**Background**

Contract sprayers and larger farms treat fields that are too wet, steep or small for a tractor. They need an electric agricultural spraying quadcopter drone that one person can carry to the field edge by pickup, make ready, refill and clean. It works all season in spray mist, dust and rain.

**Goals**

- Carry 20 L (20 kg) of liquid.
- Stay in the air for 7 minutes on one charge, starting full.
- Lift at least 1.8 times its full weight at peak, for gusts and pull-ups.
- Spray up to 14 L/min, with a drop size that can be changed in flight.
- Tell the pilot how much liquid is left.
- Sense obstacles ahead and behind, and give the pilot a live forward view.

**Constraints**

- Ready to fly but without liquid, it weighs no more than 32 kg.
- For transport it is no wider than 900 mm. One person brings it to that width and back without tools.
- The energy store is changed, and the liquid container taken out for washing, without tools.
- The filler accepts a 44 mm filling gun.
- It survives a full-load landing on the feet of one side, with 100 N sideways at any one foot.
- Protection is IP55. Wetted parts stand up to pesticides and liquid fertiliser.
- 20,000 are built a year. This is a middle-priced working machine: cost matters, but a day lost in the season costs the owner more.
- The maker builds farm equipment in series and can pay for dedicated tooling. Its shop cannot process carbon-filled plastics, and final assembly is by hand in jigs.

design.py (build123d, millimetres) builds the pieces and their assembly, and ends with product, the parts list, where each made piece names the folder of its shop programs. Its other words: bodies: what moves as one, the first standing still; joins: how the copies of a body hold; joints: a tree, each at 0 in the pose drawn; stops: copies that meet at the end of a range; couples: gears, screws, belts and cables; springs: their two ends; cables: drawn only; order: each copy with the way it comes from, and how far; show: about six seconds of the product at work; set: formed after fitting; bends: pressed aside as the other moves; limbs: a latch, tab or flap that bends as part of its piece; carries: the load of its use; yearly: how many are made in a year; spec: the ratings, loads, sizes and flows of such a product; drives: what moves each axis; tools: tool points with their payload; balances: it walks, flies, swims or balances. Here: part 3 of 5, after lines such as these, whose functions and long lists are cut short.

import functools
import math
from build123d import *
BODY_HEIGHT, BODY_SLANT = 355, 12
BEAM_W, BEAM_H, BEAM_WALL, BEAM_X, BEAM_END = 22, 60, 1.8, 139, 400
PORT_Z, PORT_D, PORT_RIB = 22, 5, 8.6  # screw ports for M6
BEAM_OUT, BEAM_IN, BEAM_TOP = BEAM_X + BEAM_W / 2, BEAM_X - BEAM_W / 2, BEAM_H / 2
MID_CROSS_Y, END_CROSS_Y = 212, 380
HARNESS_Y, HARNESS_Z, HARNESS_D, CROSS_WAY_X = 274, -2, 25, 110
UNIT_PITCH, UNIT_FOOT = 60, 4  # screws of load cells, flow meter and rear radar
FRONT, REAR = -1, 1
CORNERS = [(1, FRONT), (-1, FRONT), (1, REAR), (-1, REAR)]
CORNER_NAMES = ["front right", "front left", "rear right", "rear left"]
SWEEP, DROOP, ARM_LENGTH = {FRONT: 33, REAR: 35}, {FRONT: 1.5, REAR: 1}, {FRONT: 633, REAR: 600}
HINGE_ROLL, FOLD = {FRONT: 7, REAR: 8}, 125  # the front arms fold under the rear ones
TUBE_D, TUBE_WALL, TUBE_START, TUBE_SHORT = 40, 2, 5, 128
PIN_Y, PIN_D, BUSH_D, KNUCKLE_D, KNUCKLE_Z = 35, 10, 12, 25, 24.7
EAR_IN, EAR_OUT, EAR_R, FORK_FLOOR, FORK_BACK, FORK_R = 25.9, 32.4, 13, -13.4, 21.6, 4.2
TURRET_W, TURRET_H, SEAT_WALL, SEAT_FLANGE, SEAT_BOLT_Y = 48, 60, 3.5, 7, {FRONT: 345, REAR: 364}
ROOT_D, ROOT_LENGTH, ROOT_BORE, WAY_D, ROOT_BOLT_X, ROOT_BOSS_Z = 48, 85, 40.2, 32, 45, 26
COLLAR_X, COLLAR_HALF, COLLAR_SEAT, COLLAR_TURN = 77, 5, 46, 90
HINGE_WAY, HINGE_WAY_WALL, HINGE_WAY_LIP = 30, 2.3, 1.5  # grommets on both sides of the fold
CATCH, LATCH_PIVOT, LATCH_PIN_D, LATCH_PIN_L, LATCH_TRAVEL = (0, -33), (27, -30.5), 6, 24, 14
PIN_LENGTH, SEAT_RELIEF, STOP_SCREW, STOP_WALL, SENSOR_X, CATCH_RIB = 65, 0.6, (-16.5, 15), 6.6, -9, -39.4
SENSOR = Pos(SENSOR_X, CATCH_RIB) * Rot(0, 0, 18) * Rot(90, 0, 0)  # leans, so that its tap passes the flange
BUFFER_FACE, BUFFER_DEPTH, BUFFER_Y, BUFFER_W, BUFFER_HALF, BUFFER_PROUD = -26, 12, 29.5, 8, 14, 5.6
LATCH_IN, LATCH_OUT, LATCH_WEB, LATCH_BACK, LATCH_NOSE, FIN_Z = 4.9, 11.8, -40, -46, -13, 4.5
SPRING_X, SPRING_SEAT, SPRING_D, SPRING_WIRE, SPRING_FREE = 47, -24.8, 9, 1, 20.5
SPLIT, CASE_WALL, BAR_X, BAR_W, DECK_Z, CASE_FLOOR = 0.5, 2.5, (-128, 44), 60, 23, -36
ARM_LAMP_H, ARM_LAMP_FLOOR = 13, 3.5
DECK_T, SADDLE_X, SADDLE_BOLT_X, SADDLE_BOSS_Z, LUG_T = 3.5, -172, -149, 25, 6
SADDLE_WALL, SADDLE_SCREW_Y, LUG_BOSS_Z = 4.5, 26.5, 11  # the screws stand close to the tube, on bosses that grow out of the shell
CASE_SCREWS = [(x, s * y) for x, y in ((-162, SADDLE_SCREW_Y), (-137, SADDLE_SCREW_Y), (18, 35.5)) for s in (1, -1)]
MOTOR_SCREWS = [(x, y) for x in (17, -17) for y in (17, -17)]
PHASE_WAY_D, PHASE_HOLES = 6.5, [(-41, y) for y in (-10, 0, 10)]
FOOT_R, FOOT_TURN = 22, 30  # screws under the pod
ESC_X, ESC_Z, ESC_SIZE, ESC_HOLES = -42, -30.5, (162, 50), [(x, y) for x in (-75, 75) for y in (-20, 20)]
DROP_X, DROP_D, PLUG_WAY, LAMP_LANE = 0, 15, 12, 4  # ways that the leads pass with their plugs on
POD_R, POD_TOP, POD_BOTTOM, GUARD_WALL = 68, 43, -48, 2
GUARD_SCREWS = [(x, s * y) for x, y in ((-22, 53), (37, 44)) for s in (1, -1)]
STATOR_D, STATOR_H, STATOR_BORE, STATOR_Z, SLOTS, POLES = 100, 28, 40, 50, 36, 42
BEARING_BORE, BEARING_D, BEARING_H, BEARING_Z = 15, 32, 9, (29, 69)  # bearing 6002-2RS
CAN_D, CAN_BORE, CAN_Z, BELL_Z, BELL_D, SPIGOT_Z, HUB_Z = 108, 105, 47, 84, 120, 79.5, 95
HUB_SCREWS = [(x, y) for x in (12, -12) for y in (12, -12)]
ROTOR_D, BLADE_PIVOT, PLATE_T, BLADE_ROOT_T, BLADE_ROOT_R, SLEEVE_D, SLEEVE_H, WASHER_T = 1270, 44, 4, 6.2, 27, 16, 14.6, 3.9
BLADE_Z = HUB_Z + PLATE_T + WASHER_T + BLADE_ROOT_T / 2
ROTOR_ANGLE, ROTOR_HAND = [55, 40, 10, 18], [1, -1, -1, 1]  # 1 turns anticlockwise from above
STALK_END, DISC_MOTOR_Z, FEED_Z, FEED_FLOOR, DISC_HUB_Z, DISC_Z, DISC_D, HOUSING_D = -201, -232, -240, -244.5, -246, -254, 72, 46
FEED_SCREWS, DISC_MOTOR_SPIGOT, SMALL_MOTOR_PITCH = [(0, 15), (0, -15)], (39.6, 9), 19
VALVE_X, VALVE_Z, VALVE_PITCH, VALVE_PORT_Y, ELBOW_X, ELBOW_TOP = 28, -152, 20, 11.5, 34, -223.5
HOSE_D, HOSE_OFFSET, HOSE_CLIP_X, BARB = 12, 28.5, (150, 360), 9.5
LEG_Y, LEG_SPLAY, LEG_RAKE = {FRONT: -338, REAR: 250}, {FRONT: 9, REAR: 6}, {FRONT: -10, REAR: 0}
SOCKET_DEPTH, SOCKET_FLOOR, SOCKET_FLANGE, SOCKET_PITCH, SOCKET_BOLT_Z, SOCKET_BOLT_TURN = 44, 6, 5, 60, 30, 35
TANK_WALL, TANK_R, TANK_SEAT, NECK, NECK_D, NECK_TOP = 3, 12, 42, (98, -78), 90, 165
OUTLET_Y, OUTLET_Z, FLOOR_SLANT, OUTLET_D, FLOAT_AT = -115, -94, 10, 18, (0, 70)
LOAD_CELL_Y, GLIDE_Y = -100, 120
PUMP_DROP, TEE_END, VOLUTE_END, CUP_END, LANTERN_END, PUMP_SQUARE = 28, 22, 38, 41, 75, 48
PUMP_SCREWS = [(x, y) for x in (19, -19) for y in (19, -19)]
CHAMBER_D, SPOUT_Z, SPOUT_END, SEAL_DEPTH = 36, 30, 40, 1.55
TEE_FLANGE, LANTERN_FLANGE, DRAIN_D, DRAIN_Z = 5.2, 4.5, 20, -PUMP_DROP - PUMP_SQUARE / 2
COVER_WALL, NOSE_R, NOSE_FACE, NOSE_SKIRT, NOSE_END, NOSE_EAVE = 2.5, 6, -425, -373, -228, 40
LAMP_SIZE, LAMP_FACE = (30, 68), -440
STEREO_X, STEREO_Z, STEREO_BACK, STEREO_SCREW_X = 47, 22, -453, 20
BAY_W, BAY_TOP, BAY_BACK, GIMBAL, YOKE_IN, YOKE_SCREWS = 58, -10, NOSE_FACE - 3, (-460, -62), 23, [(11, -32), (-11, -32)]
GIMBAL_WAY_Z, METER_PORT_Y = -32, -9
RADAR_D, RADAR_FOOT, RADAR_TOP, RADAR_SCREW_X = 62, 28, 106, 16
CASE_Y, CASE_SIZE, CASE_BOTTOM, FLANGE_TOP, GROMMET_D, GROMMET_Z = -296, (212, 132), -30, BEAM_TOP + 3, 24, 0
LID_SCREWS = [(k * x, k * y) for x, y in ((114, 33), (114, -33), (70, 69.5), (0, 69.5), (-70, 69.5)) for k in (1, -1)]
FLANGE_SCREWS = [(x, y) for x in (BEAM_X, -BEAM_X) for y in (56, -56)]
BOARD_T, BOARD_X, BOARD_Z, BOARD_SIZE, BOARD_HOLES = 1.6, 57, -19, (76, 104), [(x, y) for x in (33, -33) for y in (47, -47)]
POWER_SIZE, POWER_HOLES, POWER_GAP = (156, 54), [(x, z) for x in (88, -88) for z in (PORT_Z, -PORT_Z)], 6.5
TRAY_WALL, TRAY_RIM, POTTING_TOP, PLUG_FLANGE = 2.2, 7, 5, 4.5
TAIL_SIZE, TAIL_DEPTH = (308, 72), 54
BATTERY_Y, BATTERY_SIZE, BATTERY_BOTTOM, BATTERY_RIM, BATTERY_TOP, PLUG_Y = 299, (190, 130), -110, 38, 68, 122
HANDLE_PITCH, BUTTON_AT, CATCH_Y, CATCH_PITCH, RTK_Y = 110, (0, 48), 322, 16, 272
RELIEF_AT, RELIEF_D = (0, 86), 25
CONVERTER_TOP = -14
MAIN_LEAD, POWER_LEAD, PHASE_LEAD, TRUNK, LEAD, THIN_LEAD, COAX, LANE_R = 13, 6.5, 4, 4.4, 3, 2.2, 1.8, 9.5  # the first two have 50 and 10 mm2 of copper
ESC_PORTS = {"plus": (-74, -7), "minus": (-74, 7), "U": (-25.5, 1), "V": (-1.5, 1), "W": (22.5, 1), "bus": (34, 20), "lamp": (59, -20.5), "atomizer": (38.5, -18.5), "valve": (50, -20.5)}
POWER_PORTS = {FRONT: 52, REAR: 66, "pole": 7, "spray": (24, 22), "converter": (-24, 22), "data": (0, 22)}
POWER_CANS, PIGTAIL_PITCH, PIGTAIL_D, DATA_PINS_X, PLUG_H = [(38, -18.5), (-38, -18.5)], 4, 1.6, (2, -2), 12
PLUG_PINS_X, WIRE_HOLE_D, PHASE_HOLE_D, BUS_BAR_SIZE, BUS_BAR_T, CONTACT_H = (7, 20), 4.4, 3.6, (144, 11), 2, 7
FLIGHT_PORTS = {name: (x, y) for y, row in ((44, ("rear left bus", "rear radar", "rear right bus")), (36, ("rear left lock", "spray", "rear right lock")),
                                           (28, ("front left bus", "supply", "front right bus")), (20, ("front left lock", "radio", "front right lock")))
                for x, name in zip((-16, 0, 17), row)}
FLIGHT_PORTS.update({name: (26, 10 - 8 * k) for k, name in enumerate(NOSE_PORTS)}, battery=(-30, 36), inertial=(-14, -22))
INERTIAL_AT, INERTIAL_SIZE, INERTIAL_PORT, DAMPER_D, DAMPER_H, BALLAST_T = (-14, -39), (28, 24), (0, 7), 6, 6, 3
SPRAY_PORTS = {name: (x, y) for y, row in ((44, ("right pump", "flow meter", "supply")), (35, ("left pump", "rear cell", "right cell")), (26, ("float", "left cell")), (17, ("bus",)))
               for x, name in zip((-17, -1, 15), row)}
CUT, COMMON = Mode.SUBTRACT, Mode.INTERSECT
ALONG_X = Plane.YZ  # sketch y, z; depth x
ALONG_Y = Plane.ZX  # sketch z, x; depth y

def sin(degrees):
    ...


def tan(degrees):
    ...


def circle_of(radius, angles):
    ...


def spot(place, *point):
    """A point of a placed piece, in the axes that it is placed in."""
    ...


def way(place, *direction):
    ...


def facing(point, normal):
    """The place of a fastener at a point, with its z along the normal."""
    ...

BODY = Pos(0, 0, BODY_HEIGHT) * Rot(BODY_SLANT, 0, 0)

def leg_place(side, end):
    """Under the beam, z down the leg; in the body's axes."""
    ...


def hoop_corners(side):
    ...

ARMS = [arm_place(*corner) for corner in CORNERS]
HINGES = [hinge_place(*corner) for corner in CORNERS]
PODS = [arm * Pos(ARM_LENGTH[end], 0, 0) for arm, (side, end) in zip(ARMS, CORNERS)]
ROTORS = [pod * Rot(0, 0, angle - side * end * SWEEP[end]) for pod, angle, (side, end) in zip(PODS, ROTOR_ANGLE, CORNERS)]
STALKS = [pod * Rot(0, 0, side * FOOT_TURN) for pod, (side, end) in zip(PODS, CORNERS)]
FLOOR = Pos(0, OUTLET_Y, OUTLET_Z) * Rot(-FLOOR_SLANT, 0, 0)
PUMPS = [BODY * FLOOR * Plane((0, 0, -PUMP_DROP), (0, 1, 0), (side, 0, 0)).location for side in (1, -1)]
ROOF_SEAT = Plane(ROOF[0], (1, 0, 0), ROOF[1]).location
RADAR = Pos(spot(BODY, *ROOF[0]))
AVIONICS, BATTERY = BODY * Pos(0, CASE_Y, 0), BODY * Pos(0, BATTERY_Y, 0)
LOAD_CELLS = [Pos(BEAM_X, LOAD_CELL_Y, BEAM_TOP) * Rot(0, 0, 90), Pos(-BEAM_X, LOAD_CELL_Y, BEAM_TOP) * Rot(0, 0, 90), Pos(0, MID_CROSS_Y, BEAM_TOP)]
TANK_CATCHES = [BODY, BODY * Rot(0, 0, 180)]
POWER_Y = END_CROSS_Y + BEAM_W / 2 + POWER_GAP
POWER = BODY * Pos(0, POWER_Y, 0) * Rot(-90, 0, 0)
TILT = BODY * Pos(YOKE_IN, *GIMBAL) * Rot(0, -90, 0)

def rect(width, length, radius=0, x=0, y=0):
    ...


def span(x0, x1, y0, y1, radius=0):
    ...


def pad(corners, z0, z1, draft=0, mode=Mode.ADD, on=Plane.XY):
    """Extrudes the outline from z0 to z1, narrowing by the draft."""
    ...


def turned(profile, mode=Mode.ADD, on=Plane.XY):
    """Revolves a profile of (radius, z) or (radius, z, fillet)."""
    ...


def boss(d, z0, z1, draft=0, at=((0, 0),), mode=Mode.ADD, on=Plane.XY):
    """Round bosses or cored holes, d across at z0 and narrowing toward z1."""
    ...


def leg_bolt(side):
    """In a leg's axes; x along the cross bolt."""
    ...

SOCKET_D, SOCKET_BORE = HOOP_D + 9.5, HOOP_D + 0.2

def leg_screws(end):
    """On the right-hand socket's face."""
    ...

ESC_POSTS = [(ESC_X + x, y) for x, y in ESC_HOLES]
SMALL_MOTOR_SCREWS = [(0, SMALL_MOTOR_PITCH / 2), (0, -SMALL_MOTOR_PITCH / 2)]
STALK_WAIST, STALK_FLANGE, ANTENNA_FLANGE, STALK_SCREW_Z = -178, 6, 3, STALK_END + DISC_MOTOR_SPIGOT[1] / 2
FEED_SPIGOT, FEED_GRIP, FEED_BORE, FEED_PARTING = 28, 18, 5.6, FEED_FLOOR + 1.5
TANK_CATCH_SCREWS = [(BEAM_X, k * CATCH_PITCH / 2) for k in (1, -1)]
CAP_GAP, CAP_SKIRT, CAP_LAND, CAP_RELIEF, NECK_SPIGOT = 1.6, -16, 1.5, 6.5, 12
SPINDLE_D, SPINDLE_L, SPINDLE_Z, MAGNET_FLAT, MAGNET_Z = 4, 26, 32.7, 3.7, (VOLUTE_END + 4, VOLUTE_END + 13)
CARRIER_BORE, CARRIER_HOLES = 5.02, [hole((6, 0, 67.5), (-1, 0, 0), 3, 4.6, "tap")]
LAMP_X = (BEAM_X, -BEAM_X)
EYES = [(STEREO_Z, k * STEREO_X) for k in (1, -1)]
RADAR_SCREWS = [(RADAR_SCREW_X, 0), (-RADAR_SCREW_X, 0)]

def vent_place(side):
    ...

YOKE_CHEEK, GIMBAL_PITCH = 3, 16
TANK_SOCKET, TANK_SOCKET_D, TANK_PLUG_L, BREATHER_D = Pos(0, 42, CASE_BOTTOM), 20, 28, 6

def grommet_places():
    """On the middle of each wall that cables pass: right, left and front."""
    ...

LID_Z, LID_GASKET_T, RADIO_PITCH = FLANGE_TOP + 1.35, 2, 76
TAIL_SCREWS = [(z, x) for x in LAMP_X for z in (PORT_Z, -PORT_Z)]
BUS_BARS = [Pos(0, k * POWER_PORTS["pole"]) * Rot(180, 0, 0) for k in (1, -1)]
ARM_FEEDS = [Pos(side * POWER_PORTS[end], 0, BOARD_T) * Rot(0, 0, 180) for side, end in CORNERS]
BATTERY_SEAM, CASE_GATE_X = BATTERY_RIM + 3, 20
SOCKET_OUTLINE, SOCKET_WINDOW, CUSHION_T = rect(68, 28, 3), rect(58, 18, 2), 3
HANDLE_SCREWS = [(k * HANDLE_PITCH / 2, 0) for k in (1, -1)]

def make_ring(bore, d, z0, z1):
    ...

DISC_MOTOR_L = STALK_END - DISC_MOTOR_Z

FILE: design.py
def make_atomizer_motor_rotor():
    shoulder, back = DISC_MOTOR_Z - DISC_HUB_Z, -DISC_MOTOR_L - 4.8
    with BuildPart() as p:
        turned([(0, back), (12, back), (12, -4.2), (2.5, -4.2), (2.5, shoulder), (2, shoulder), (2, shoulder + 14.5), (0, shoulder + 14.5)])
        pad(span(1.5, 4, -3, 3), shoulder, shoulder + 15, mode=CUT)
    return p.part


def make_inner_coupling_magnet():
    with BuildPart() as p:
        add(make_ring(9, 19.6, *MAGNET_Z))
        pad(span(MAGNET_FLAT, 6, -4, 4), *MAGNET_Z)
    return p.part


def make_solenoid_valve():
    with BuildPart() as p:
        pad(rect(18, 16, 3, y=9.5), -17, 17)
        boss(8, -27, 27, at=[(0, VALVE_PORT_Y)])
        boss(6, -27, 27, at=[(0, VALVE_PORT_Y)], mode=CUT)
        boss(17, 17, 30, on=ALONG_Y)
        boss(3, 1.5, 7.5, 0, [(k * VALVE_PITCH / 2, 0) for k in (1, -1)], CUT, ALONG_Y)
    return p.part


UNIT_SCREWS = [(k * UNIT_PITCH / 2, 0) for k in (1, -1)]


def make_load_cell():
    with BuildPart() as p:
        pad(rect(74, 20, 3), 0, 4)
        pad(rect(44, 18, 3), 4, 10)
        pad(rect(42, 17, 3), 10, TANK_SEAT - BEAM_TOP)
        boss(4.5, 0, 4, 0, UNIT_SCREWS, CUT)
    return p.part


def make_flow_meter():
    with BuildPart() as p:
        pad(rect(74, 20, 3), 0, -4)
        pad(span(-24, 24, METER_PORT_Y - 7.5, 11, 2), -4, -62)
        for k in (1, -1):
            boss(14, -62, -68, at=[(k * 13, METER_PORT_Y)])
            boss(8.4, -68, -78, at=[(k * 13, METER_PORT_Y)])
            boss(8.4, k * 24, k * 38, at=[(METER_PORT_Y, -40)], on=ALONG_X)
            boss(6, -36, -78, at=[(k * 13, METER_PORT_Y)], mode=CUT)
            boss(5.8, k * 13, k * 38, at=[(METER_PORT_Y, -40)], mode=CUT, on=ALONG_X)
        boss(4.5, 0, -4, 0, UNIT_SCREWS, CUT)
    return p.part


def make_hose_nut():  # squeezes the hose on its barb; z = 0 is the barb's tip
    with BuildPart() as p:
        pad(circle_of(9, range(0, 360, 30)), -15.5, -1)
        boss(HOSE_D, -16, 0, mode=CUT)
        boss(14, -16, -7, mode=CUT)
    return p.part


def make_hose_elbow():
    with BuildPart() as p:
        boss(14, FEED_SPIGOT - FEED_GRIP, ELBOW_X + 6, at=[(0, FEED_Z)], on=ALONG_X)
        boss(8.4, FEED_Z, ELBOW_TOP, at=[(ELBOW_X, 0)])
        boss(8.15, FEED_SPIGOT - FEED_GRIP, FEED_SPIGOT, 0.5, [(0, FEED_Z)], CUT, ALONG_X)
        boss(6.8, FEED_SPIGOT, ELBOW_X + 3.6, at=[(0, FEED_Z)], mode=CUT, on=ALONG_X)
        boss(6.4, FEED_Z, ELBOW_TOP, at=[(ELBOW_X, 0)], mode=CUT)
    return p.part


def make_rear_radar():
    with BuildPart() as p:
        pad(rect(74, 20, 3), 0, -4)
        pad(rect(40, 16, 3), -4, -40)
        pad(span(-78, -12, -52, 52, 12), 7, 36, 8, on=ALONG_Y)
        boss(4.5, 0, -4, 0, UNIT_SCREWS, CUT)
    return p.part


def make_front_radar():
    with BuildPart() as p:
        boss(RADAR_D - 4.2, RADAR_FOOT, RADAR_FOOT + 3)
        boss(RADAR_D - 6.4, RADAR_FOOT, RADAR_FOOT - 6, 1)
        pad(rect(46, 22, 3), RADAR_FOOT + 3, RADAR_TOP - 2)
    return p.part


def make_stereo_camera():
    with BuildPart() as p:
        pad(rect(22, 112, 4, STEREO_Z), STEREO_BACK, STEREO_BACK + 8, on=ALONG_Y)
        boss(12, STEREO_BACK, STEREO_BACK - 11, 0, EYES, on=ALONG_Y)
        boss(3.3, STEREO_BACK, STEREO_BACK + 8, 0, [(STEREO_Z, k * STEREO_SCREW_X) for k in (1, -1)], CUT, ALONG_Y)
    return p.part


LAMP_DEPTH, LAMP_FLOOR = -LAMP_FACE - BEAM_END - COVER_WALL, 7


def make_spotlight():
    with BuildPart() as p:
        pad(rect(*LAMP_SIZE, 6), 0, LAMP_DEPTH)
        pad(rect(LAMP_SIZE[0] - 10, LAMP_SIZE[1] - 12, 4), LAMP_DEPTH - 3, LAMP_DEPTH, mode=CUT)
        boss(12.6, 0, 5.4, 0, [(0, PORT_Z), (0, -PORT_Z)], CUT)
        boss(3.3, 0, LAMP_FLOOR, mode=CUT)
        boss(6.5, LAMP_FLOOR, LAMP_DEPTH, mode=CUT)
    return p.part


def make_spotlight_lens():
    with BuildPart() as p:
        pad(rect(LAMP_SIZE[0] - 10, LAMP_SIZE[1] - 12, 4), LAMP_DEPTH - 3, LAMP_DEPTH)
        boss(17, LAMP_DEPTH, LAMP_DEPTH + 2, 55, [(0, 14), (0, -14)])
        boss(6.5, 0, LAMP_DEPTH, mode=CUT)
    return p.part


def make_arm_lamp():
    with BuildPart() as p:
        pad(rect(38, 42, 8, SADDLE_BOLT_X - 1), -SADDLE_BOSS_Z, -SADDLE_BOSS_Z - ARM_LAMP_H, 12)
        boss(11.5, -SADDLE_BOSS_Z - ARM_LAMP_FLOOR, -40, at=[(SADDLE_BOLT_X, 0)], mode=CUT)
        boss(4.5, -20, -40, at=[(SADDLE_BOLT_X, 0)], mode=CUT)
    return p.part


def make_rod_antenna():
    with BuildPart() as p:
        pad(rect(16, 56, 7), POD_BOTTOM, POD_BOTTOM - ANTENNA_FLANGE)
        turned([(0, POD_BOTTOM), (6, POD_BOTTOM), (4.5, POD_BOTTOM - 12), (4, -131, 3), (0, -131)])
        boss(4.5, POD_BOTTOM, POD_BOTTOM - ANTENNA_FLANGE, 0, circle_of(FOOT_R, (90, 270)), CUT)
    return p.part


def make_rtk_antenna():
    with BuildPart() as p:
        turned([(0, -16), (3, -16), (3, 0), (10.5, 0), (10.5, 12, 2), (8, 20), (6.5, 47, 4), (0, 47)])
    return p.part


CONVERTER_Y = -18


def make_converter():
    with BuildPart() as p:
        pad(rect(32, 66, 2, y=CONVERTER_Y), CASE_BOTTOM + COVER_WALL, CONVERTER_TOP)
    return p.part


def make_tank_socket():
    r = TANK_SOCKET_D / 2
    with BuildPart() as p:
        turned([(0, -12), (r, -12), (r, -3), (r + 3, -3), (r + 3, 0), (r, 0), (r, 9), (0, 9)])
    return p.part


def make_tank_socket_nut():
    with BuildPart() as p:
        pad(circle_of(14, range(0, 360, 60)), COVER_WALL, COVER_WALL + 4)
        boss(TANK_SOCKET_D, 0, 9, mode=CUT)
    return p.part


def make_tank_plug():
    r = TANK_SOCKET_D / 2
    with BuildPart() as p:
        turned([(0, -TANK_PLUG_L), (7, -TANK_PLUG_L), (9, -15), (r + 2.5, -15, 1), (r + 2.5, -4), (r, -4), (r, -12), (0, -12)])
    return p.part


def make_radio_module():
    with BuildPart() as p:
        pad(rect(RADIO_PITCH + 10, 50, 4), 0, 2.5)
        pad(rect(64, 50, 4), 2.5, 14)
        boss(3.3, 0, 3, 0, [(k * RADIO_PITCH / 2, 0) for k in (1, -1)], CUT)
    return p.part


def make_gimbal_motor():
    with BuildPart() as p:
        turned([(0, 0), (13, 0), (13, 12), (10, 12), (10, 5), (0, 5)])
        boss(2.5, 0, 4, 0, [(k * GIMBAL_PITCH / 2, 0) for k in (1, -1)], CUT)
    return p.part


def make_gimbal_rotor():
    with BuildPart() as p:
        turned([(0, 5.05), (9.95, 5.05), (9.95, 13), (2.5, 13), (2.5, 18), (0, 18)])
    return p.part


def make_pilot_camera():
    with BuildPart() as p:
        pad(rect(30, 30, 9), 13, 2 * YOKE_IN - 6)
        turned([(0, 14), (10, 14), (10, 21, 1), (7.5, 21), (7, 19.5), (0, 20.5)], on=Plane((0, 0, YOKE_IN), z_dir=(0, -1, 0)))
        boss(5, 13, 19.5, mode=CUT)
    return p.part


def make_thermal_pad():
    with BuildPart() as p:
        pad(span(-86, -22, -23, 23, 2), CASE_FLOOR + CASE_WALL, ESC_Z)
    return p.part


def make_strainer():  # screws out from below to drain the tank; its mesh is drawn as holes
    axis = -PUMP_DROP - DRAIN_Z
    with BuildPart() as p:
        turned([(0, -2), (14.5, -2), (14.5, 0), (DRAIN_D / 2, 0), (DRAIN_D / 2, 13), (8.6, 14), (8.6, axis + 16), (7.6, axis + 16), (7.6, 2), (0, 2)])
        pad(rect(26, 4, 1.5), -2, -8)  # finger grip, so that no spanner strips the tee
        for angle in (-44, -22, 0, 22, 44):
            boss(2, -10, 10, 0, [(0, axis + z) for z in range(-6, 7, 3)], CUT, Plane(Rot(0, 0, angle) * ALONG_X.location))
    return p.part


SENSOR_L, SENSOR_SUNK = 20, 2


def make_lock_sensor():
    with BuildPart() as p:
        boss(4, -SENSOR_L, 0)
        pad(rect(0.8, 5), -1.2, 0, mode=CUT)  # slot for a screwdriver
    return p.part


def make_float_switch():
    with BuildPart() as p:
        turned([(0, -10), (8, -10), (8, -3), (14, -3), (14, 0), (8, 0), (8, 5), (4, 5), (4, 9), (10, 9, 2), (10, 25, 2), (4, 25), (4, 34), (0, 34)])
    return p.part


def make_float_seal():
    with BuildPart() as p:
        turned([(8, 0), (11.4, 0), (11.4, 3), (12, 3.4), (10.5, 5), (8, 5)])
    return p.part


def make_vent_valve():
    with BuildPart() as p:
        turned([(0, CAP_GAP - 2), (3, CAP_GAP - 2), (3.5, CAP_GAP), (3, CAP_GAP), (3, CAP_GAP + 2.6), (8, CAP_GAP + 2.6), (8, CAP_GAP + 7, 2), (0, CAP_GAP + 7)])
    return p.part


CELL_TOP, MANAGER_SIZE, MANAGER_Y, TERMINAL = 30, (96, 80), -15, (78, -35)


def make_cell_stack():
    with BuildPart() as p:
        pad(rect(170, 120, 4), BATTERY_BOTTOM + COVER_WALL, CELL_TOP - 6)
        with BuildSketch(Plane.XY.offset(CELL_TOP - 6)):
            with GridLocations(12, 0, 14, 1):
                Rectangle(10, 112)
        extrude(amount=6)
        for k in (1, -1):
            pad(rect(4, 24, 0, k * TERMINAL[0], TERMINAL[1]), CELL_TOP, CELL_TOP + 25)  # terminal lugs
    return p.part


def make_battery_manager():
    with BuildPart() as p:
        pad(rect(*MANAGER_SIZE, 3, y=MANAGER_Y), CELL_TOP, CELL_TOP + 30)
    return p.part


BLADES_X, GUIDE_PINS = (-18, -11, 11, 18), [(25, PLUG_Y), (-25, PLUG_Y)]


def make_battery_socket():
    mouth = BATTERY_SEAM + CUSHION_T - 0.4
    with BuildPart() as p:
        pad(SOCKET_OUTLINE, mouth, BATTERY_TOP - COVER_WALL, on=Plane((0, PLUG_Y, 0)))
        for x in BLADES_X:
            pad(rect(2, 15, 0, x, PLUG_Y), mouth, 59, mode=CUT)  # sprung contacts
        boss(1.5, mouth, 54, at=[(x, PLUG_Y) for x in DATA_PINS_X], mode=CUT)
        boss(5.2, mouth, 64.5, at=GUIDE_PINS, mode=CUT)
        boss(7.6, mouth, mouth + 2.5, 30, GUIDE_PINS, CUT)
    return p.part


def make_blade_plug():
    back, member, top = POWER_Y + BOARD_T - BATTERY_Y, END_CROSS_Y - BATTERY_Y, BATTERY_RIM - 0.5
    pins = [(up * POWER_PORTS["pole"], k * x) for x in PLUG_PINS_X for k in (1, -1) for up in (1, -1)]
    with BuildPart() as p:
        pad(span(-29, 29, back, PLUG_Y, 1), -17, 23)
        pad(rect(58, 22, 1, y=PLUG_Y), -17, top)
        for outline in (span(-29, 29, member, PLUG_Y), rect(74, 18, 3, y=member)):
            pad(outline, BEAM_TOP, BEAM_TOP + PLUG_FLANGE)
        boss(4.5, BEAM_TOP, top, at=[(x, member) for x, _ in UNIT_SCREWS], mode=CUT)
        boss(WIRE_HOLE_D - 0.3, back - BOARD_T - BUS_BAR_T - 1, back, at=pins, on=ALONG_Y)
        for x in BLADES_X:
            pad(rect(2, 14, 0, x, PLUG_Y), top, 55)
            pad(rect(2, 14, 0, x, PLUG_Y), 55, 57.5, 15)
        boss(1.5, top, 52, at=[(x, PLUG_Y) for x in DATA_PINS_X])  # CAN; they mate last
        boss(5, top, 59, at=GUIDE_PINS)
        boss(5, 59, 64, 18, GUIDE_PINS)
    return p.part


def make_battery_handle():
    half = HANDLE_PITCH / 2
    with BuildPart() as p:
        pad([(-half - 7, 0), (-half + 7, 0), (-half + 8, 17, 5), (half - 8, 17, 5), (half - 7, 0), (half + 7, 0), (half + 5, 24, 10), (-half - 5, 24, 10)], -9, 9, on=Plane.XZ)
        boss(5, 0, 11, 0, HANDLE_SCREWS, CUT)
    return p.part


def make_power_button():
    with BuildPart() as p:
        turned([(0, -14), (6, -14), (6, 0), (8, 0), (7.5, 2), (4.5, 2), (4.5, 3), (0, 3)])
    return p.part


def make_button_nut():
    with BuildPart() as p:
        pad(circle_of(8.5, range(0, 360, 60)), -COVER_WALL - 2.5, -COVER_WALL)
        boss(12, -6, 0, mode=CUT)
    return p.part


# ---- Where each copy sits, what it moves with, and the step at which it goes in
PLACES, BODIES, JOINS, ORDER = {}, {"frame": []}, [], []
UP, DOWN, FLIP = (0, 0, 1), (0, 0, -1), Rot(180, 0, 0)


def put(steps, name, places, source=UP, travel=60, body="frame", join=None):
    """Adds copies of a piece; each comes from source, in its own axes. Gives the last copy's name."""
    first = len(steps)
    for place in places if isinstance(places, list) else [places]:
        PLACES.setdefault(name, []).append(place)
        copy, direction = f"{name}-{len(PLACES[name])}", [round(v, 5) for v in way(place, *source)]
        BODIES.setdefault(body, []).append(copy)
        if join:
            JOINS.append([copy, *join])
        if len(steps) > first and steps[-1]["from"] == direction:
            steps[-1]["put"].append(copy)
        else:
            steps.append({"put": [copy], "from": direction, "travel": travel})
    return copy


def with_last(steps, name, place, body="frame"):
    """The second part of a bought unit goes in with the first."""
    steps[-1]["put"].append(put([], name, place, body=body))
    return steps[-1]["put"][-1]


def fit(steps, name, group, place, source, travel):
    steps += [{"group": name, "steps": group}, {"put": ["@" + name], "from": [round(v, 5) for v in way(place, *source)], "travel": travel}]


def above(place, centres, z):
    return [place * Pos(x, y, z) for x, y in centres]


def below(place, centres, z):
    return [place * Pos(x, y, z) * FLIP for x, y in centres]


def on_beam(side, y, x, normal=1):
    return [BODY * facing((side * x, y, z), (side * normal, 0, 0)) for z in (PORT_Z, -PORT_Z)]

def build_frame(steps):
    put(steps, "Side beam", BODY * Pos(BEAM_X, 0, 0))
    put(steps, "Cross member", [BODY * Pos(0, y, 0) * Rot(0, 0, 90) * Rot(0, 180 * (y == MID_CROSS_Y), 0) for y in (-END_CROSS_Y, -MID_CROSS_Y, MID_CROSS_Y, END_CROSS_Y)], (0, 1, 0))
    put(steps, "Side beam", BODY * Pos(-BEAM_X, 0, 0), (-1, 0, 0))
    wall = (BEAM_W - BEAM_WALL) / 2
    ways = [(side * CROSS_WAY_X, y) for y, sides in ((-END_CROSS_Y, (1, 0, -1)), (-MID_CROSS_Y, (1, -1)), (MID_CROSS_Y, (-1,)), (END_CROSS_Y, (1, -1))) for side in sides]
    for k in (1, -1):
        put(steps, "Beam grommet", [BODY * facing((side * BEAM_X + k * wall, end * HARNESS_Y, HARNESS_Z), (k, 0, 0)) for side, end in CORNERS], travel=15)
        put(steps, "Beam grommet", [BODY * facing((x, y + k * wall, 0), (0, k, 0)) for x, y in ways], travel=15)
    for (side, end), name, hinge in zip(CORNERS, CORNER_NAMES, HINGES):
        put(steps, "Washer M6", on_beam(side, end * END_CROSS_Y, BEAM_OUT))
        put(steps, "Frame bolt, thread lock", on_beam(side, end * END_CROSS_Y, BEAM_OUT + 1.6))
        fitted = []
        seat = put(fitted, name.capitalize() + " hinge seat", hinge)
        put(fitted, "Arm lock sensor, thread lock", hinge * SENSOR * Pos(0, 0, -SENSOR_SUNK), travel=SENSOR_L + 4)  # screwed in by its slot to below the rib's face, so that it reports the latch only within 1 degree of shut
        put(fitted, "Stop screw, thread lock", hinge * facing((0, STOP_SCREW[0], side * STOP_SCREW[1]), (1, 0, 0)), travel=20)  # set so that the latch closes without play
        put(fitted, "Fold buffer", hinge * Pos(BUFFER_FACE, BUFFER_Y), (1, 0, 0), join=(seat, "glue"))
        put(fitted, "Hinge grommet", hinge * facing((HINGE_WAY_WALL / 2 - 4.5, 0, 0), (1, 0, 0)), travel=15)
        fit(steps, name + " seat", fitted, hinge, (1, 0, 0), 60)
        put(steps, "Frame bolt, thread lock", [p for y in (MID_CROSS_Y, SEAT_BOLT_Y[end]) for p in on_beam(side, end * y, BEAM_OUT + SEAT_FLANGE)])
        put(steps, "Locknut M6", on_beam(side, end * SEAT_BOLT_Y[end], BEAM_IN, -1), travel=25)
        glides = [facing((side * BEAM_IN, end * GLIDE_Y, PORT_Z), (-side, 0, 0)), facing((side * POWER_HOLES[0][0], end * (MID_CROSS_Y - BEAM_W / 2), PORT_Z), (0, -end, 0))]
        put(steps, "Tank glide", [BODY * place for place in glides], travel=15)  # keep the tank on its load cells and off the leads
    for side, hand in ((1, "right"), (-1, "left")):
        gear, corners = [], hoop_corners(side)
        tube = put(gear, hand.capitalize() + " hoop", Location())
        for end, name in ((FRONT, f"Front {hand} leg socket"), (REAR, f"Rear {hand} leg socket")):
            leg = BODY * leg_place(side, end)
            put(gear, name, leg, DOWN)
            put(gear, "Leg bolt", leg * leg_bolt(side) * facing((side * SOCKET_D / 2, 0, 0), (side, 0, 0)))
            put(gear, "Locknut M4", leg * leg_bolt(side) * facing((-side * SOCKET_D / 2, 0, 0), (-side, 0, 0)))
        put(gear, "Strap hook", BODY * leg_place(side, FRONT) * Pos(0, 0, SOCKET_DEPTH + 6) * Rot(0, 90 - 90 * side, 0), (1, 0, 0), join=(tube, "snap"))
        rise = corners[3] - corners[2]
        put(gear, "Skid pad", Plane(corners[2] + rise / 2, Vector(1, 0, 0).cross(rise), rise).location, (-1, 0, 0), 30, join=(tube, "snap"))
        fit(steps, hand + " landing gear", gear, BODY, DOWN, 60)
        put(steps, "Screw M5x20, thread lock", below(BODY, [(side * (BEAM_X + x), LEG_Y[end] - y) for end in LEG_Y for x, y in leg_screws(end)], -BEAM_TOP - SOCKET_FLANGE), travel=21)
    for catch in TANK_CATCHES:
        put(steps, "Tank catch", catch, (1, 0, 0), 30)  # its hook lies over the ledge and holds the tank down
        put(steps, "Screw M4x16, nylon patch", below(catch, TANK_CATCH_SCREWS, -BEAM_TOP - 4), travel=25)
    for cell in LOAD_CELLS:
        put(steps, "Load cell", BODY * cell)
        put(steps, "Screw M4x16, nylon patch", above(BODY * cell, UNIT_SCREWS, UNIT_FOOT))
    for name, y in (("Flow meter", MID_CROSS_Y), ("Rear radar", END_CROSS_Y)):
        put(steps, name, BODY * Pos(0, y, -BEAM_TOP), DOWN)
        put(steps, "Screw M4x16, nylon patch", below(BODY * Pos(0, y, -BEAM_TOP), UNIT_SCREWS, -UNIT_FOOT), travel=20)


def build_tail(steps):
    module, power = [], []
    put(power, "Power board", POWER)
    put(power, "Blade plug", BATTERY, (0, 1, 0), join=("Power board-1", "solder"))
    put(power, "Bus bar", [POWER * place for place in BUS_BARS], join=("Power board-1", "solder"))
    put(power, "Power connector", [POWER * place for place in ARM_FEEDS], join=("Power board-1", "solder"))
    tray = put(module, "Power tray", POWER)
    fit(module, "power board", power, POWER, UP, 40)
    module.append({"put": [put([], "Potting", POWER, join=(tray, "glue"))], "in_place": "poured"})
    JOINS.append(["Potting-1", "Power board-1", "glue"])
    fit(steps, "power module", module, POWER, UP, 40)
    put(steps, "Screw M3x12, nylon patch", above(POWER, POWER_HOLES, COVER_WALL - POWER_GAP))
    put(steps, "Screw M4x16, nylon patch", above(BODY * Pos(0, END_CROSS_Y, BEAM_TOP), UNIT_SCREWS, PLUG_FLANGE))  # take the battery's push off the plug's pins
    put(steps, "Battery cradle", BATTERY, travel=90)
    put(steps, "Screw M4x16, nylon patch", above(BATTERY, FLANGE_SCREWS, FLANGE_TOP))
    catch = BODY * Pos(0, CATCH_Y, 0)  # one hand frees it while the other lifts
    put(steps, "Battery catch", catch, join=("Battery lid-1", "snap"))
    put(steps, "Screw M4x20, nylon patch", above(catch, [(BEAM_X, k * CATCH_PITCH / 2) for k in (1, -1)], FLANGE_TOP + 4))
    put(steps, "RTK antenna", above(BODY, [(x, RTK_Y) for x in LAMP_X], FLANGE_TOP))


def build_avionics(steps):
    case, inertial = [], AVIONICS * Pos(INERTIAL_AT[0] - BOARD_X, INERTIAL_AT[1], BOARD_Z + BOARD_T)
    put(case, "Avionics case", AVIONICS)
    put(case, "Case grommet", [AVIONICS * place for place in grommet_places()], travel=15, join=("Avionics case-1", "snap"))
    put(case, "Barometer vent", AVIONICS * Pos(-BOARD_X, 0, CASE_BOTTOM) * FLIP, travel=15, join=("Avionics case-1", "snap"))
    put(case, "Tank socket", AVIONICS * TANK_SOCKET, DOWN, 30)
    put(case, "Tank socket nut", AVIONICS * TANK_SOCKET, travel=70)
    for name, x in (("Flight controller board", -BOARD_X), ("Spray board", BOARD_X)):
        put(case, name, AVIONICS * Pos(x, 0, BOARD_Z), travel=70)
        put(case, "Tapping screw", above(AVIONICS * Pos(x, 0, BOARD_Z), BOARD_HOLES, BOARD_T), travel=70)
    put(case, "Voltage converter", AVIONICS, travel=70, join=("Avionics case-1", "glue"))
    for x, y, _ in rect(INERTIAL_SIZE[0] - 8, INERTIAL_SIZE[1] - 8):
        JOINS.append([put(case, "Gel damper", inertial * Pos(x, y), join=("Flight controller board-1", "glue")), "Ballast-1", "glue"])
    put(case, "Ballast", inertial * Pos(0, 0, DAMPER_H))
    put(case, "Inertial board", inertial * Pos(0, 0, DAMPER_H + BALLAST_T), join=("Ballast-1", "glue"))  # on insulating adhesive film
    fit(steps, "avionics", case, BODY, UP, 90)
    put(steps, "Screw M4x16, nylon patch", above(AVIONICS, FLANGE_SCREWS, FLANGE_TOP))


def build_covers(steps):
    """They go on when the arms' leads are threaded and plugged in."""
    nose, gimbal = [], []
    put(steps, "Tail cover", BODY, (0, 1, 0), 90)
    for name, lift in (("Washer M6", 0), ("Tail screw, nylon patch", 1.6)):
        put(steps, name, [BODY * facing((x, BEAM_END + TAIL_DEPTH + lift, z), (0, 1, 0)) for z, x in TAIL_SCREWS], travel=80)
    put(steps, "Avionics gasket", AVIONICS * Pos(0, 0, FLANGE_TOP), join=("Avionics case-1", "glue"))
    put(steps, "Avionics lid", AVIONICS)
    put(steps, "Tapping screw", above(AVIONICS, LID_SCREWS, LID_Z + COVER_WALL))
    put(steps, "Radio and RTK module", AVIONICS * Pos(0, 0, LID_Z + COVER_WALL))
    put(steps, "Tapping screw", above(AVIONICS, [(k * RADIO_PITCH / 2, 0) for k in (1, -1)], LID_Z + COVER_WALL + 2.5))
    cover = put(nose, "Nose cover", BODY)
    put(nose, "Vent grille", [BODY * vent_place(side) for side in (1, -1)], join=(cover, "glue"))
    put(nose, "Stereo camera", BODY, (0, 1, 0), 250)
    put(nose, "Tapping screw, long", [BODY * facing((k * STEREO_SCREW_X, STEREO_BACK + 8, STEREO_Z), (0, 1, 0)) for k in (1, -1)])
    foot = put(nose, "Radar foot", RADAR)
    put(nose, "Screw M4x12, nylon patch", above(BODY * ROOF_SEAT, RADAR_SCREWS, COVER_WALL))
    put(nose, "Locknut M4", below(BODY * ROOF_SEAT, RADAR_SCREWS, -COVER_WALL), travel=20)
    put(nose, "Front radar", RADAR, join=(foot, "glue"))
    put(nose, "Radome", RADAR, travel=90, join=(foot, "weld"))
    put(gimbal, "Gimbal motor", TILT)
    with_last(gimbal, "Gimbal motor rotor", TILT, "camera")
    put(gimbal, "Pilot camera", TILT, body="camera")
    yoke = []
    put(yoke, "Gimbal yoke", BODY)
    fit(yoke, "camera", gimbal, BODY, (0, -1, 0), 60)
    put(yoke, "Gimbal screw, nylon patch", below(TILT, [(k * GIMBAL_PITCH / 2, 0) for k in (1, -1)], -YOKE_CHEEK))
    fit(nose, "gimbal", yoke, BODY, (0, -1, 0), 80)
    put(nose, "Tapping screw", [BODY * facing((x, BAY_BACK - COVER_WALL, z), (0, -1, 0)) for x, z in YOKE_SCREWS], travel=70)
    fit(steps, "nose", nose, BODY, (0, -1, 0), 200)
    for x in LAMP_X:
        lamp = BODY * Pos(x, -BEAM_END - COVER_WALL, 0) * Rot(90, 0, 0)
        for name, lift in (("Washer M6", 0), ("Nose screw, nylon patch", 1.6)):
            put(steps, name, above(lamp, [(0, PORT_Z), (0, -PORT_Z)], lift))
        put(steps, "Spotlight", lamp)
        with_last(steps, "Spotlight lens", lamp)
        put(steps, "Tapping screw, long", lamp * Pos(0, 0, LAMP_FLOOR))


def build_motor(pod, rotor, arm, spins):
    motor, bell, rings = [], [], []
    base = put(motor, "Motor base", pod, body=arm)
    for z in BEARING_Z[::-1]:
        put(motor, "Motor bearing outer ring", pod * Pos(0, 0, z), DOWN, body=arm, join=(base, "press"))
        rings.append(with_last(motor, "Motor bearing inner ring", pod * Pos(0, 0, z), spins))
        if z == BEARING_Z[1]:
            put(motor, "Bearing spacer", pod, DOWN, body=arm)
    put(motor, "Motor stator", pod, body=arm, join=(base, "glue"))
    put(motor, "Preload wave washer", rotor, body=spins)  # no spacer lies between the inner rings, so its force closes through both rows of balls
    top = put(bell, "Rotor bell", rotor, body=spins)
    shaft = put(bell, "Motor shaft", rotor, UP, 80, spins, (top, "glue"))  # retaining compound; the shaft's head carries the lift
    can = put(bell, "Rotor can", rotor, DOWN, 70, spins, (top, "glue"))
    put(bell, "Motor magnet ring", rotor, DOWN, 70, spins, (can, "glue"))
    fit(motor, spins + " bell", bell, pod, UP, 70)
    JOINS.extend([shaft, ring, "glue"] for ring in rings)  # slow retaining compound, which sets under the preload
    put(motor, "Shaft washer", rotor * Pos(0, 0, BEARING_Z[0]) * FLIP, body=spins)
    put(motor, "Shaft screw, thread lock", rotor * Pos(0, 0, BEARING_Z[0] - 1.6) * FLIP, body=spins)
    return motor


def build_atomizer(stalk, side, arm, disc):
    nozzle, head, motor, valve = [], [], stalk * Pos(0, 0, DISC_MOTOR_Z) * FLIP, stalk * Pos(VALVE_X, 0, VALVE_Z) * Rot(90 - 90 * side, 0, 0)
    put(nozzle, "Nozzle stalk", stalk, body=arm)
    put(nozzle, "Solenoid valve", valve, (0, 1, 0), body=arm)
    put(nozzle, "Screw M3x8, nylon patch", [valve * facing((0, -1.5, k * VALVE_PITCH / 2), (0, -1, 0)) for k in (1, -1)], body=arm)
    feed = put(head, "Feed piece", stalk, body=arm)
    put(head, "Hose elbow", stalk, (1, 0, 0), 20, arm, (feed, "press"))  # its collet grips the stem and lets go again
    put(head, "Atomizer motor", motor, DOWN, body=arm)
    with_last(head, "Atomizer motor rotor", motor, disc)
    put(head, "Screw M3x20, nylon patch", below(stalk, FEED_SCREWS, FEED_FLOOR), body=arm)
    fit(nozzle, disc + " head", head, stalk, DOWN, 60)
    put(nozzle, "Screw M3x8, nylon patch", [stalk * facing((0, k * HOUSING_D / 2, STALK_SCREW_Z), (0, k, 0)) for k in (1, -1)], travel=20, body=arm)
    put(nozzle, "Atomizer disc", stalk, DOWN, body=disc)
    put(nozzle, "Locknut M4", stalk * Pos(0, 0, DISC_Z) * FLIP, body=disc)
    return nozzle


def hose_clip_place(k, x):
    """Behind the tube of rear arm k, with x toward the hose."""
    return ARMS[k] * Plane((x, 0, 0), (0, CORNERS[k][0], 0), (1, 0, 0)).location


def collar_place(k):
    """On the root of arm k, x toward the latch and y upward."""
    side, end = CORNERS[k]
    return HINGES[k] * Plane((COLLAR_X, 0, 0), (0, -1, 0), (side * end, 0, 0)).location


def build_arm(steps, k):
    (side, end), name, hinge, pod, stalk = CORNERS[k], CORNER_NAMES[k], HINGES[k], PODS[k], STALKS[k]
    arm, limb, mount, case = name + " arm", [], [], []
    root = put(limb, "Arm root", hinge, body=arm)
    put(limb, "Hinge bush", above(hinge, [(0, PIN_Y)], KNUCKLE_Z) + below(hinge, [(0, PIN_Y)], -KNUCKLE_Z), body=arm, join=(root, "press"))
    put(limb, "Hinge grommet", hinge * facing((TUBE_START - HINGE_WAY_WALL / 2, 0, 0), (-1, 0, 0)), UP, 15, arm)
    put(limb, "Lock collar", collar_place(k), (0, 1, 0), 50, name + " collar", (root, "snap"))
    put(limb, "Latch spring", hinge * facing((SPRING_X, SPRING_SEAT, 0), (0, -1, 0)), UP, 20, arm)
    lever = []
    latch = put(lever, "Arm latch", hinge, body=name + " latch")
    put(lever, "Latch magnet", hinge * facing((SENSOR_X, LATCH_WEB - 2, 0), (0, 1, 0)), UP, 20, name + " latch", (latch, "glue"))
    fit(limb, name + " latch", lever, hinge, (0, -1, 0), 30)
    put(limb, "Latch pin", hinge * Pos(*LATCH_PIVOT, -LATCH_PIN_L / 2), UP, 40, arm, (root, "press"))
    tube = put(limb, name.capitalize() + " arm tube", ARMS[k], (1, 0, 0), 90, arm, (root, "glue"))
    put(limb, "Cable clamp", pod * Pos(SADDLE_BOLT_X + 2, 0, 0) * ALONG_X.location, UP, 30, arm, (tube, "press"))
    upright = Rot(180 * (side == end), 0, 0)
    put(limb, "Root screw, thread lock", above(hinge, [(ROOT_BOLT_X, 0)], ROOT_BOSS_Z) + below(hinge, [(ROOT_BOLT_X, 0)], -ROOT_BOSS_Z), body=arm)  # end flush with the bore, clear of the leads
    put(mount, "Motor mount", pod, body=arm)
    put(mount, "Phase lead grommet", above(pod, PHASE_HOLES, DECK_Z - DECK_T / 2), body=arm)
    put(mount, "Upper guard", pod, body=arm)
    fit(mount, name + " motor", build_motor(pod, ROTORS[k], arm, name + " rotor"), pod, UP, 50)
    put(mount, "Screw M5x12, thread lock", below(pod, MOTOR_SCREWS, DECK_Z - DECK_T), body=arm)
    fit(limb, name + " mount", mount, pod, UP, 40)
    tub = put(case, "Controller case", pod, body=arm)
    put(case, "Pod grommet", pod * Pos(DROP_X, 0, CASE_FLOOR + CASE_WALL / 2), body=arm)
    case.append({"put": [put([], "Thermal pad", pod, body=arm, join=(tub, "glue"))], "in_place": "poured"})  # the board is pressed home into it while it is wet
    circuit, esc = [], pod * Pos(ESC_X, 0, ESC_Z)
    bare = put(circuit, "Motor controller board", esc, body=arm)
    put(circuit, "Power connector", esc * Pos(ESC_PORTS["plus"][0], 0, BOARD_T) * Rot(0, 0, 180), UP, 30, arm, (bare, "solder"))
    put(circuit, "Phase contact", above(esc, [ESC_PORTS[phase] for phase in "UVW"], BOARD_T), UP, 30, arm, (bare, "solder"))
    fit(case, name + " board", circuit, pod, UP, 60)
    put(case, "Screw M3x8, nylon patch", above(pod, ESC_POSTS, ESC_Z + BOARD_T), body=arm)
    put(case, "Case gasket", pod * Pos(0, 0, -SPLIT), body=arm, join=(tub, "glue"))
    put(case, "Washer M5", above(pod, CASE_SCREWS[4:], -SPLIT), body=arm)  # limit the gasket's squeeze
    fit(limb, name + " controller", case, pod, DOWN, 40)
    put(limb, "Screw M5x20, thread lock", below(pod, CASE_SCREWS[:4], -LUG_BOSS_Z), body=arm)  # crosswise to 1.5 N m; the lugs stay apart and squeeze the tube
    put(limb, "Screw M5x16, thread lock", below(pod, CASE_SCREWS[4:], -LUG_T), body=arm)
    put(limb, "Red arm lamp" if end == FRONT else "Green arm lamp", pod, DOWN, body=arm)
    put(limb, "Tube bolt", pod * Pos(SADDLE_BOLT_X, 0, SADDLE_BOSS_Z), UP, 80, arm)
    put(limb, "Locknut M4", pod * Pos(SADDLE_BOLT_X, 0, -SADDLE_BOSS_Z - ARM_LAMP_FLOOR) * FLIP, body=arm)
    put(limb, "Lower guard", pod, DOWN, body=arm)
    put(limb, "Tapping screw", below(pod, GUARD_SCREWS, -2.5), body=arm)
    put(limb, "Screw M4x10, nylon patch", below(pod * Rot(0, 0, -side * FOOT_TURN), circle_of(FOOT_R, (90, 270)), POD_BOTTOM), body=arm)
    if end == FRONT:
        put(limb, "Rod antenna", stalk, DOWN, body=arm)
        put(limb, "Screw M4x12, nylon patch", below(stalk, circle_of(FOOT_R, (90, 270)), POD_BOTTOM - ANTENNA_FLANGE), body=arm)
    else:
        fit(limb, name + " nozzle", build_atomizer(stalk, side, arm, name + " atomizer"), pod, DOWN, 40)
        put(limb, "Hose clip", [hose_clip_place(k, x) for x in HOSE_CLIP_X], (1, 0, 0), 50, arm, (tube, "snap"))
        put(limb, "Screw M4x16, nylon patch", below(stalk, circle_of(FOOT_R, (90, 270)), POD_BOTTOM - STALK_FLANGE), body=arm)
    fit(steps, arm, limb, hinge, (1, 0, 0), 40)
    pin = hinge * Pos(0, PIN_Y, 0) * upright
    put(steps, "Hinge pin", pin * Pos(0, 0, EAR_OUT), travel=80)
    put(steps, "Washer M8", pin * Pos(0, 0, EAR_OUT - PIN_LENGTH) * FLIP, travel=20)
    put(steps, "Locknut M8", pin * Pos(0, 0, EAR_OUT - PIN_LENGTH - 1.6) * FLIP, travel=20)
    put(steps, "Latch pin", hinge * Pos(*CATCH, -LATCH_PIN_L / 2), travel=30, join=(name.capitalize() + " hinge seat-1", "press"))


def build_propeller(steps, k):
    name, rotor, prop = CORNER_NAMES[k], ROTORS[k], []
    spins, pivots, z = name + " rotor", [(BLADE_PIVOT, 0), (-BLADE_PIVOT, 0)], HUB_Z + PLATE_T
    top = z + SLEEVE_H + PLATE_T
    put(prop, "Clamp plate", rotor * Pos(0, 0, HUB_Z), body=spins)
    put(prop, "Washer M8", below(rotor, pivots, HUB_Z), body=spins)
    put(prop, "Blade bolt", below(rotor, pivots, HUB_Z - 1.6), body=spins)
    put(prop, "Clamp bush", above(rotor, pivots, z), body=spins)
    put(prop, "Hub spacer", above(rotor, HUB_SCREWS, z), body=spins)
    put(prop, "Friction washer", below(rotor, pivots, z + WASHER_T), DOWN, body=spins)
    for n in (1, 2):
        put(prop, "Anticlockwise blade" if ROTOR_HAND[k] > 0 else "Clockwise blade", rotor * Rot(0, 0, 180 * (n - 1)) * Pos(BLADE_PIVOT, 0, BLADE_Z), body=f"{name} blade {n}")
    put(prop, "Friction washer", above(rotor, pivots, z + WASHER_T + BLADE_ROOT_T), body=spins)
    put(prop, "Blade wave spring", above(rotor, pivots, z + 2 * WASHER_T + BLADE_ROOT_T), body=spins)
    put(prop, "Clamp plate", rotor * Pos(0, 0, z + SLEEVE_H), body=spins)
    put(prop, "Washer M8", above(rotor, pivots, top), body=spins)
    put(prop, "Locknut M8", above(rotor, pivots, top + 1.6), body=spins)
    fit(steps, name + " propeller", prop, rotor, UP, 40)
    put(steps, "Screw M5x30, thread lock", above(rotor, HUB_SCREWS, top), body=spins)


def build_pump(tank, pump, name):
    wet, dry, motor = [], [], pump * Pos(0, 0, LANTERN_END) * FLIP
    put(tank, "Inlet O-ring", pump * Pos(0, 0, TEE_END - SEAL_DEPTH / 2), travel=20)
    put(tank, "Pump housing", pump, travel=20)
    put(tank, "Pump O-ring", pump * Pos(0, 0, VOLUTE_END - SEAL_DEPTH / 2), travel=20)
    cup = put(wet, "Pump cup", pump)
    wheel = []
    impeller = put(wheel, "Impeller", pump, body=name + " impeller")
    put(wheel, "Inner coupling magnet", pump, body=name + " impeller", join=(impeller, "stake"))
    fit(wet, name + " impeller", wheel, pump, DOWN, 40)
    put(wet, "Pump spindle", pump * Pos(0, 0, SPINDLE_Z), DOWN, join=(cup, "press"))
    fit(tank, name + " cup", wet, pump, UP, 30)
    put(dry, "Pump lantern", pump)
    put(dry, "Pump motor", motor, DOWN)
    with_last(dry, "Pump motor rotor", motor, name)
    put(dry, "Screw M3x8, nylon patch", below(pump, SMALL_MOTOR_SCREWS, LANTERN_END - 2.5))
    carrier = put(dry, "Magnet carrier", pump, DOWN, body=name)
    put(dry, "Set screw, nylon patch", pump * facing(CARRIER_HOLES[0]["at"], (1, 0, 0)), UP, 30, name)
    put(dry, "Outer coupling magnet", pump, DOWN, body=name, join=(carrier, "glue"))
    fit(tank, name + " drive", dry, pump, UP, 30)
    put(tank, "Pump screw", above(pump, PUMP_SCREWS, CUP_END + LANTERN_FLANGE), travel=40)
    put(tank, "Locknut M3", below(pump, PUMP_SCREWS, TEE_END - TEE_FLANGE + 0.15), travel=10)


def build_tank(steps):
    tank, cap, neck = [], [], BODY * Pos(*NECK, NECK_TOP)
    put(tank, "Tank", BODY)
    put(tank, "Filler neck", neck, join=("Tank-1", "weld"))  # hot plate, as the tee
    put(tank, "Float switch seal", BODY * FLOOR * Pos(*FLOAT_AT), DOWN, join=("Tank-1", "press"))
    with_last(tank, "Float switch", BODY * FLOOR * Pos(*FLOAT_AT))
    put(tank, "Outlet tee", BODY * FLOOR, DOWN, join=("Tank-1", "weld"))
    put(tank, "Drain O-ring", BODY * FLOOR * Pos(0, 0, DRAIN_Z + SEAL_DEPTH / 2), DOWN)
    put(tank, "Strainer", BODY * FLOOR * Pos(0, 0, DRAIN_Z), DOWN)
    for pump, name in zip(PUMPS, ("right pump", "left pump")):
        build_pump(tank, pump, name)
    fit(steps, "tank", tank, BODY, UP, 260)
    JOINS.extend(["Tank-1", f"Load cell-{n}", "rests"] for n in (1, 2, 3))
    put(steps, "Tank plug", AVIONICS * TANK_SOCKET, DOWN, 20)  # with this plug, two hose nuts and two catches undone by hand, the tank lifts out
    put(cap, "Tank cap", neck)
    put(cap, "Cap gasket", neck * Pos(0, 0, CAP_GAP - 2), DOWN)
    put(cap, "Vent valve", neck * Pos(0, 22, 0), join=("Tank cap-1", "snap"))
    fit(steps, "cap", cap, neck, UP, 40)


def barbs(k):
    """The tips of the hose barbs from a pump to the atomizer of rear arm k, with z toward the hose."""
    side, arm, meter = CORNERS[k][0], CORNER_NAMES[k] + " arm", BODY * Pos(0, MID_CROSS_Y + METER_PORT_Y, -BEAM_TOP)
    valve = STALKS[k] * Pos(VALVE_X, side * VALVE_PORT_Y, VALVE_Z)
    return [("frame", PUMPS[k - 2] * Pos(SPOUT_END, 0, SPOUT_Z) * ALONG_X.location), ("frame", meter * Pos(side * 13, 0, -78) * FLIP), ("frame", meter * Pos(side * 38, 0, -40) * Rot(0, side * 90, 0)),
            (arm, valve * Pos(0, 0, 27)), (arm, valve * Pos(0, 0, -27) * FLIP), (arm, STALKS[k] * Pos(ELBOW_X, 0, ELBOW_TOP))]


def build_battery(steps):
    pack, lid, top = [], [], BATTERY * Pos(0, 0, BATTERY_TOP)
    case = put(pack, "Battery case", BATTERY)
    cells = put(pack, "Battery cell stack", BATTERY, travel=210, join=(case, "glue"))
    put(pack, "Battery protection module", BATTERY, join=(cells, "glue"))
    cushion = put(pack, "Socket cushion", BATTERY * Pos(0, PLUG_Y, BATTERY_SEAM), join=(case, "glue"))
    put(pack, "Battery socket", BATTERY, join=(cushion, "glue"))
    put(lid, "Battery lid", BATTERY, join=(case, "weld"))
    put(lid, "Battery handle", top)
    put(lid, "Sealing washer", below(top, HANDLE_SCREWS, -COVER_WALL))
    put(lid, "Handle screw, nylon patch", below(top, HANDLE_SCREWS, -COVER_WALL - 1))
    put(lid, "Power button", top * Pos(*BUTTON_AT))
    put(lid, "Button nut", top * Pos(*BUTTON_AT), DOWN)
    put(lid, "Battery vent", top * Pos(*RELIEF_AT), join=("Battery lid-1", "snap"))
    fit(pack, "battery lid", lid, BODY, UP, 50)
    fit(steps, "battery", pack, BODY, UP, 260)


build_frame(ORDER)
build_tail(ORDER)
build_avionics(ORDER)
for corner in range(4):
    build_arm(ORDER, corner)
build_covers(ORDER)
build_tank(ORDER)
build_battery(ORDER)
for corner in (2, 3):
    pump_end, (_, meter_end), *fixed_ends = barbs(corner)
    put(ORDER, "Hose nut", meter_end, UP, 17)
    for carried_by, tip in (pump_end, *fixed_ends):
        put(ORDER, "Hose clamp", tip, UP, BARB + 1, carried_by)  # crimped on its hose, which stands among the cables and so takes no join
for corner in range(4):
    build_propeller(ORDER, corner)


# ---- Axes
JOINTS, STOPS, SPRINGS, COUPLES, DRIVES = [], [], [], [], []
RPM = 6  # degrees a second


def axis(name, on, place, moves=None, **more):
    JOINTS.append({"name": name, "type": "hinge", "on": on, "moves": moves or name, "at": list(place.position), "axis": list(way(place, *UP)), **more})


def stowed(k, turn=2.5):
    """Both blades of rotor k lie together, turned from the arm away from the body."""
    (side, end), name = CORNERS[k], CORNER_NAMES[k]
    return {name + " rotor": ROTOR_HAND[k] * (90 + side * end * (SWEEP[end] - turn) - ROTOR_ANGLE[k]), name + " blade 1": 90, name + " blade 2": -90}


def unlocked(k):
    return {CORNER_NAMES[k] + " collar": COLLAR_TURN, CORNER_NAMES[k] + " latch": LATCH_TRAVEL}


for k, ((side, end), name) in enumerate(zip(CORNERS, CORNER_NAMES)):
    arm, latch, collar, n = name + " arm", name + " latch", name + " collar", k + 1
    first = {**stowed(k - 2), **unlocked(k - 2), CORNER_NAMES[k - 2] + " fold": FOLD} if end == REAR else {}  # the front arms fold first
    # The latch holds the open arm, and the fold buffer the folded one.
    axis(name + " fold", "frame", HINGES[k] * Pos(0, PIN_Y, 0), arm, range=[0, FOLD], after={**first, **stowed(k), **unlocked(k)}, holds_by=[f"Arm latch-{n}", f"Latch pin-{2 * n}"])
    axis(latch, arm, HINGES[k] * Pos(*LATCH_PIVOT), range=[0, LATCH_TRAVEL], after={collar: COLLAR_TURN})
    axis(collar, arm, collar_place(k), holds_by=[f"Lock collar-{n}", f"Arm root-{n}"])
    axis(name + " rotor", arm, ROTORS[k] * Pos(0, 0, STATOR_Z) * Rot(90 - 90 * ROTOR_HAND[k], 0, 0))
    for blade in (1, 2):
        axis(f"{name} blade {blade}", name + " rotor", ROTORS[k] * Pos((3 - 2 * blade) * BLADE_PIVOT, 0, BLADE_Z), range=[-90, 90],
             holds_by=[f"Friction washer-{4 * k + 2 + blade}", BODIES[f"{name} blade {blade}"][0]])  # the range is that for stowing; a blade swings a little further, to the hub spacers
    STOPS += [{"joint": name + " fold", "at": 0, "between": [f"Arm root-{n}", f"Stop screw, thread lock-{n}"]},
              {"joint": name + " fold", "at": FOLD, "between": [f"Arm root-{n}", name.capitalize() + " hinge seat-1"]},
              {"joint": latch, "at": 0, "between": [f"Arm latch-{n}", f"Latch pin-{2 * n}"]},
              {"joint": latch, "at": LATCH_TRAVEL, "between": [f"Arm latch-{n}", f"Arm root-{n}"]}]
    SPRINGS.append({"copy": f"Latch spring-{n}", "from": [arm, list(spot(HINGES[k], SPRING_X, SPRING_SEAT, 0))], "to": [latch, list(spot(HINGES[k], SPRING_X, LATCH_WEB, 0))]})
    DRIVES.append({"joint": name + " rotor", "by": [f"Motor stator-{n}", f"Motor magnet ring-{n}"], "rated": 9, "peak": 14, "speed": 2540 * RPM})  # the controller's cap in thin air
for n, hand in ((1, "right"), (2, "left")):
    axis(f"rear {hand} atomizer", f"rear {hand} arm", STALKS[n + 1] * Pos(0, 0, DISC_MOTOR_Z))
    axis(hand + " pump", "frame", PUMPS[n - 1] * Pos(0, 0, LANTERN_END))
    axis(hand + " pump impeller", "frame", PUMPS[n - 1] * Pos(0, 0, VOLUTE_END))
    COUPLES.append({"follows": hand + " pump impeller", "drive": hand + " pump", "ratio": 1, "between": [f"Inner coupling magnet-{n}", f"Outer coupling magnet-{n}"], "unit": True})  # magnets through the cup's wall, no teeth
    DRIVES += [{"joint": f"rear {hand} atomizer", "by": [f"Atomizer motor-{n}", f"Atomizer motor rotor-{n}"], "rated": 0.27, "peak": 0.4, "speed": 14000 * RPM},
               {"joint": hand + " pump", "by": [f"Pump motor-{n}", f"Pump motor rotor-{n}"], "rated": 0.07, "peak": 0.15, "speed": 9000 * RPM}]
PACKED = {name: angle + 1800 * name.endswith("rotor") for k in range(4) for name, angle in stowed(k).items()}
axis("camera pitch", "frame", TILT * FLIP, "camera", range=[-BODY_SLANT, 90 - BODY_SLANT])
DRIVES.append({"joint": "camera pitch", "by": ["Gimbal motor-1", "Gimbal motor rotor-1"], "rated": 0.02, "peak": 0.04, "speed": 90})


# ---- Harness and hoses
CABLES = []
BEND = 3.3  # least radius, in diameters
COIL_R, COIL_TURNS, COIL_ENDS = LANE_R + 1, 4, 50  # the leads lie in the tube in a loose coil, which gives the slack for folding
GAP_X, CORNER_CLEAR, BOARD_TOP, LANE = 125.8, 184, BOARD_Z + BOARD_T, LANE_R * sin(45)


def on(place, *points, body="frame"):
    return [(body, spot(place, *point)) for point in points]


def cable(d, corners, finish="black rubber"):
    """Straight runs between rounded corners."""
    points = [corner[1] for corner in corners]
    runs = [(b - a).normalized() for a, b in zip(points, points[1:])]
    through = [(*corners[0][:2], runs[0])]
    for corner, before, after in zip(corners[1:], runs, runs[1:]):
        cut = BEND * d * tan(before.get_angle(after) / 2)
        if len(corner) == 3 or cut < 0.01:
            through.append((*corner, after)[:3])
        else:
            through += [(corner[0], corner[1] - before * max(cut, 1.5), before), (corner[0], corner[1] + after * max(cut, 1.5), after)]
    through.append((*corners[-1][:2], runs[-1]))
    CABLES.append({"d": d, "finish": finish, "through": [[body, list(point), list(direction)] for body, point, direction in through]})


def flight_port(name, level):
    x, y = FLIGHT_PORTS[name]
    return on(AVIONICS, (x - BOARD_X, y, BOARD_TOP), (x - BOARD_X, y, level))


def spray_port(name, level):
    x, y = SPRAY_PORTS[name]
    return on(AVIONICS, (x + BOARD_X, y, BOARD_TOP), (x + BOARD_X, y, level))


def controller_port(k, name, level, contact=0):
    x, y = ESC_PORTS[name]
    return on(PODS[k], (ESC_X + x, y, ESC_Z + BOARD_T + contact), (ESC_X + x, y, level), body=CORNER_NAMES[k] + " arm")


def side_grommet(side, y, z):
    return on(BODY, (side * (CASE_SIZE[0] / 2 - 11), y - HARNESS_Y, z))


def beam_hole(k, x, y, z):
    """From a lane of the side beam out through its wall, along the arm."""
    side, end = CORNERS[k]
    return on(BODY, *[(side * u, end * (HARNESS_Y + y + (u - BEAM_OUT + 1) * tan(SWEEP[end])), z) for u in (x, BEAM_OUT + 9)])
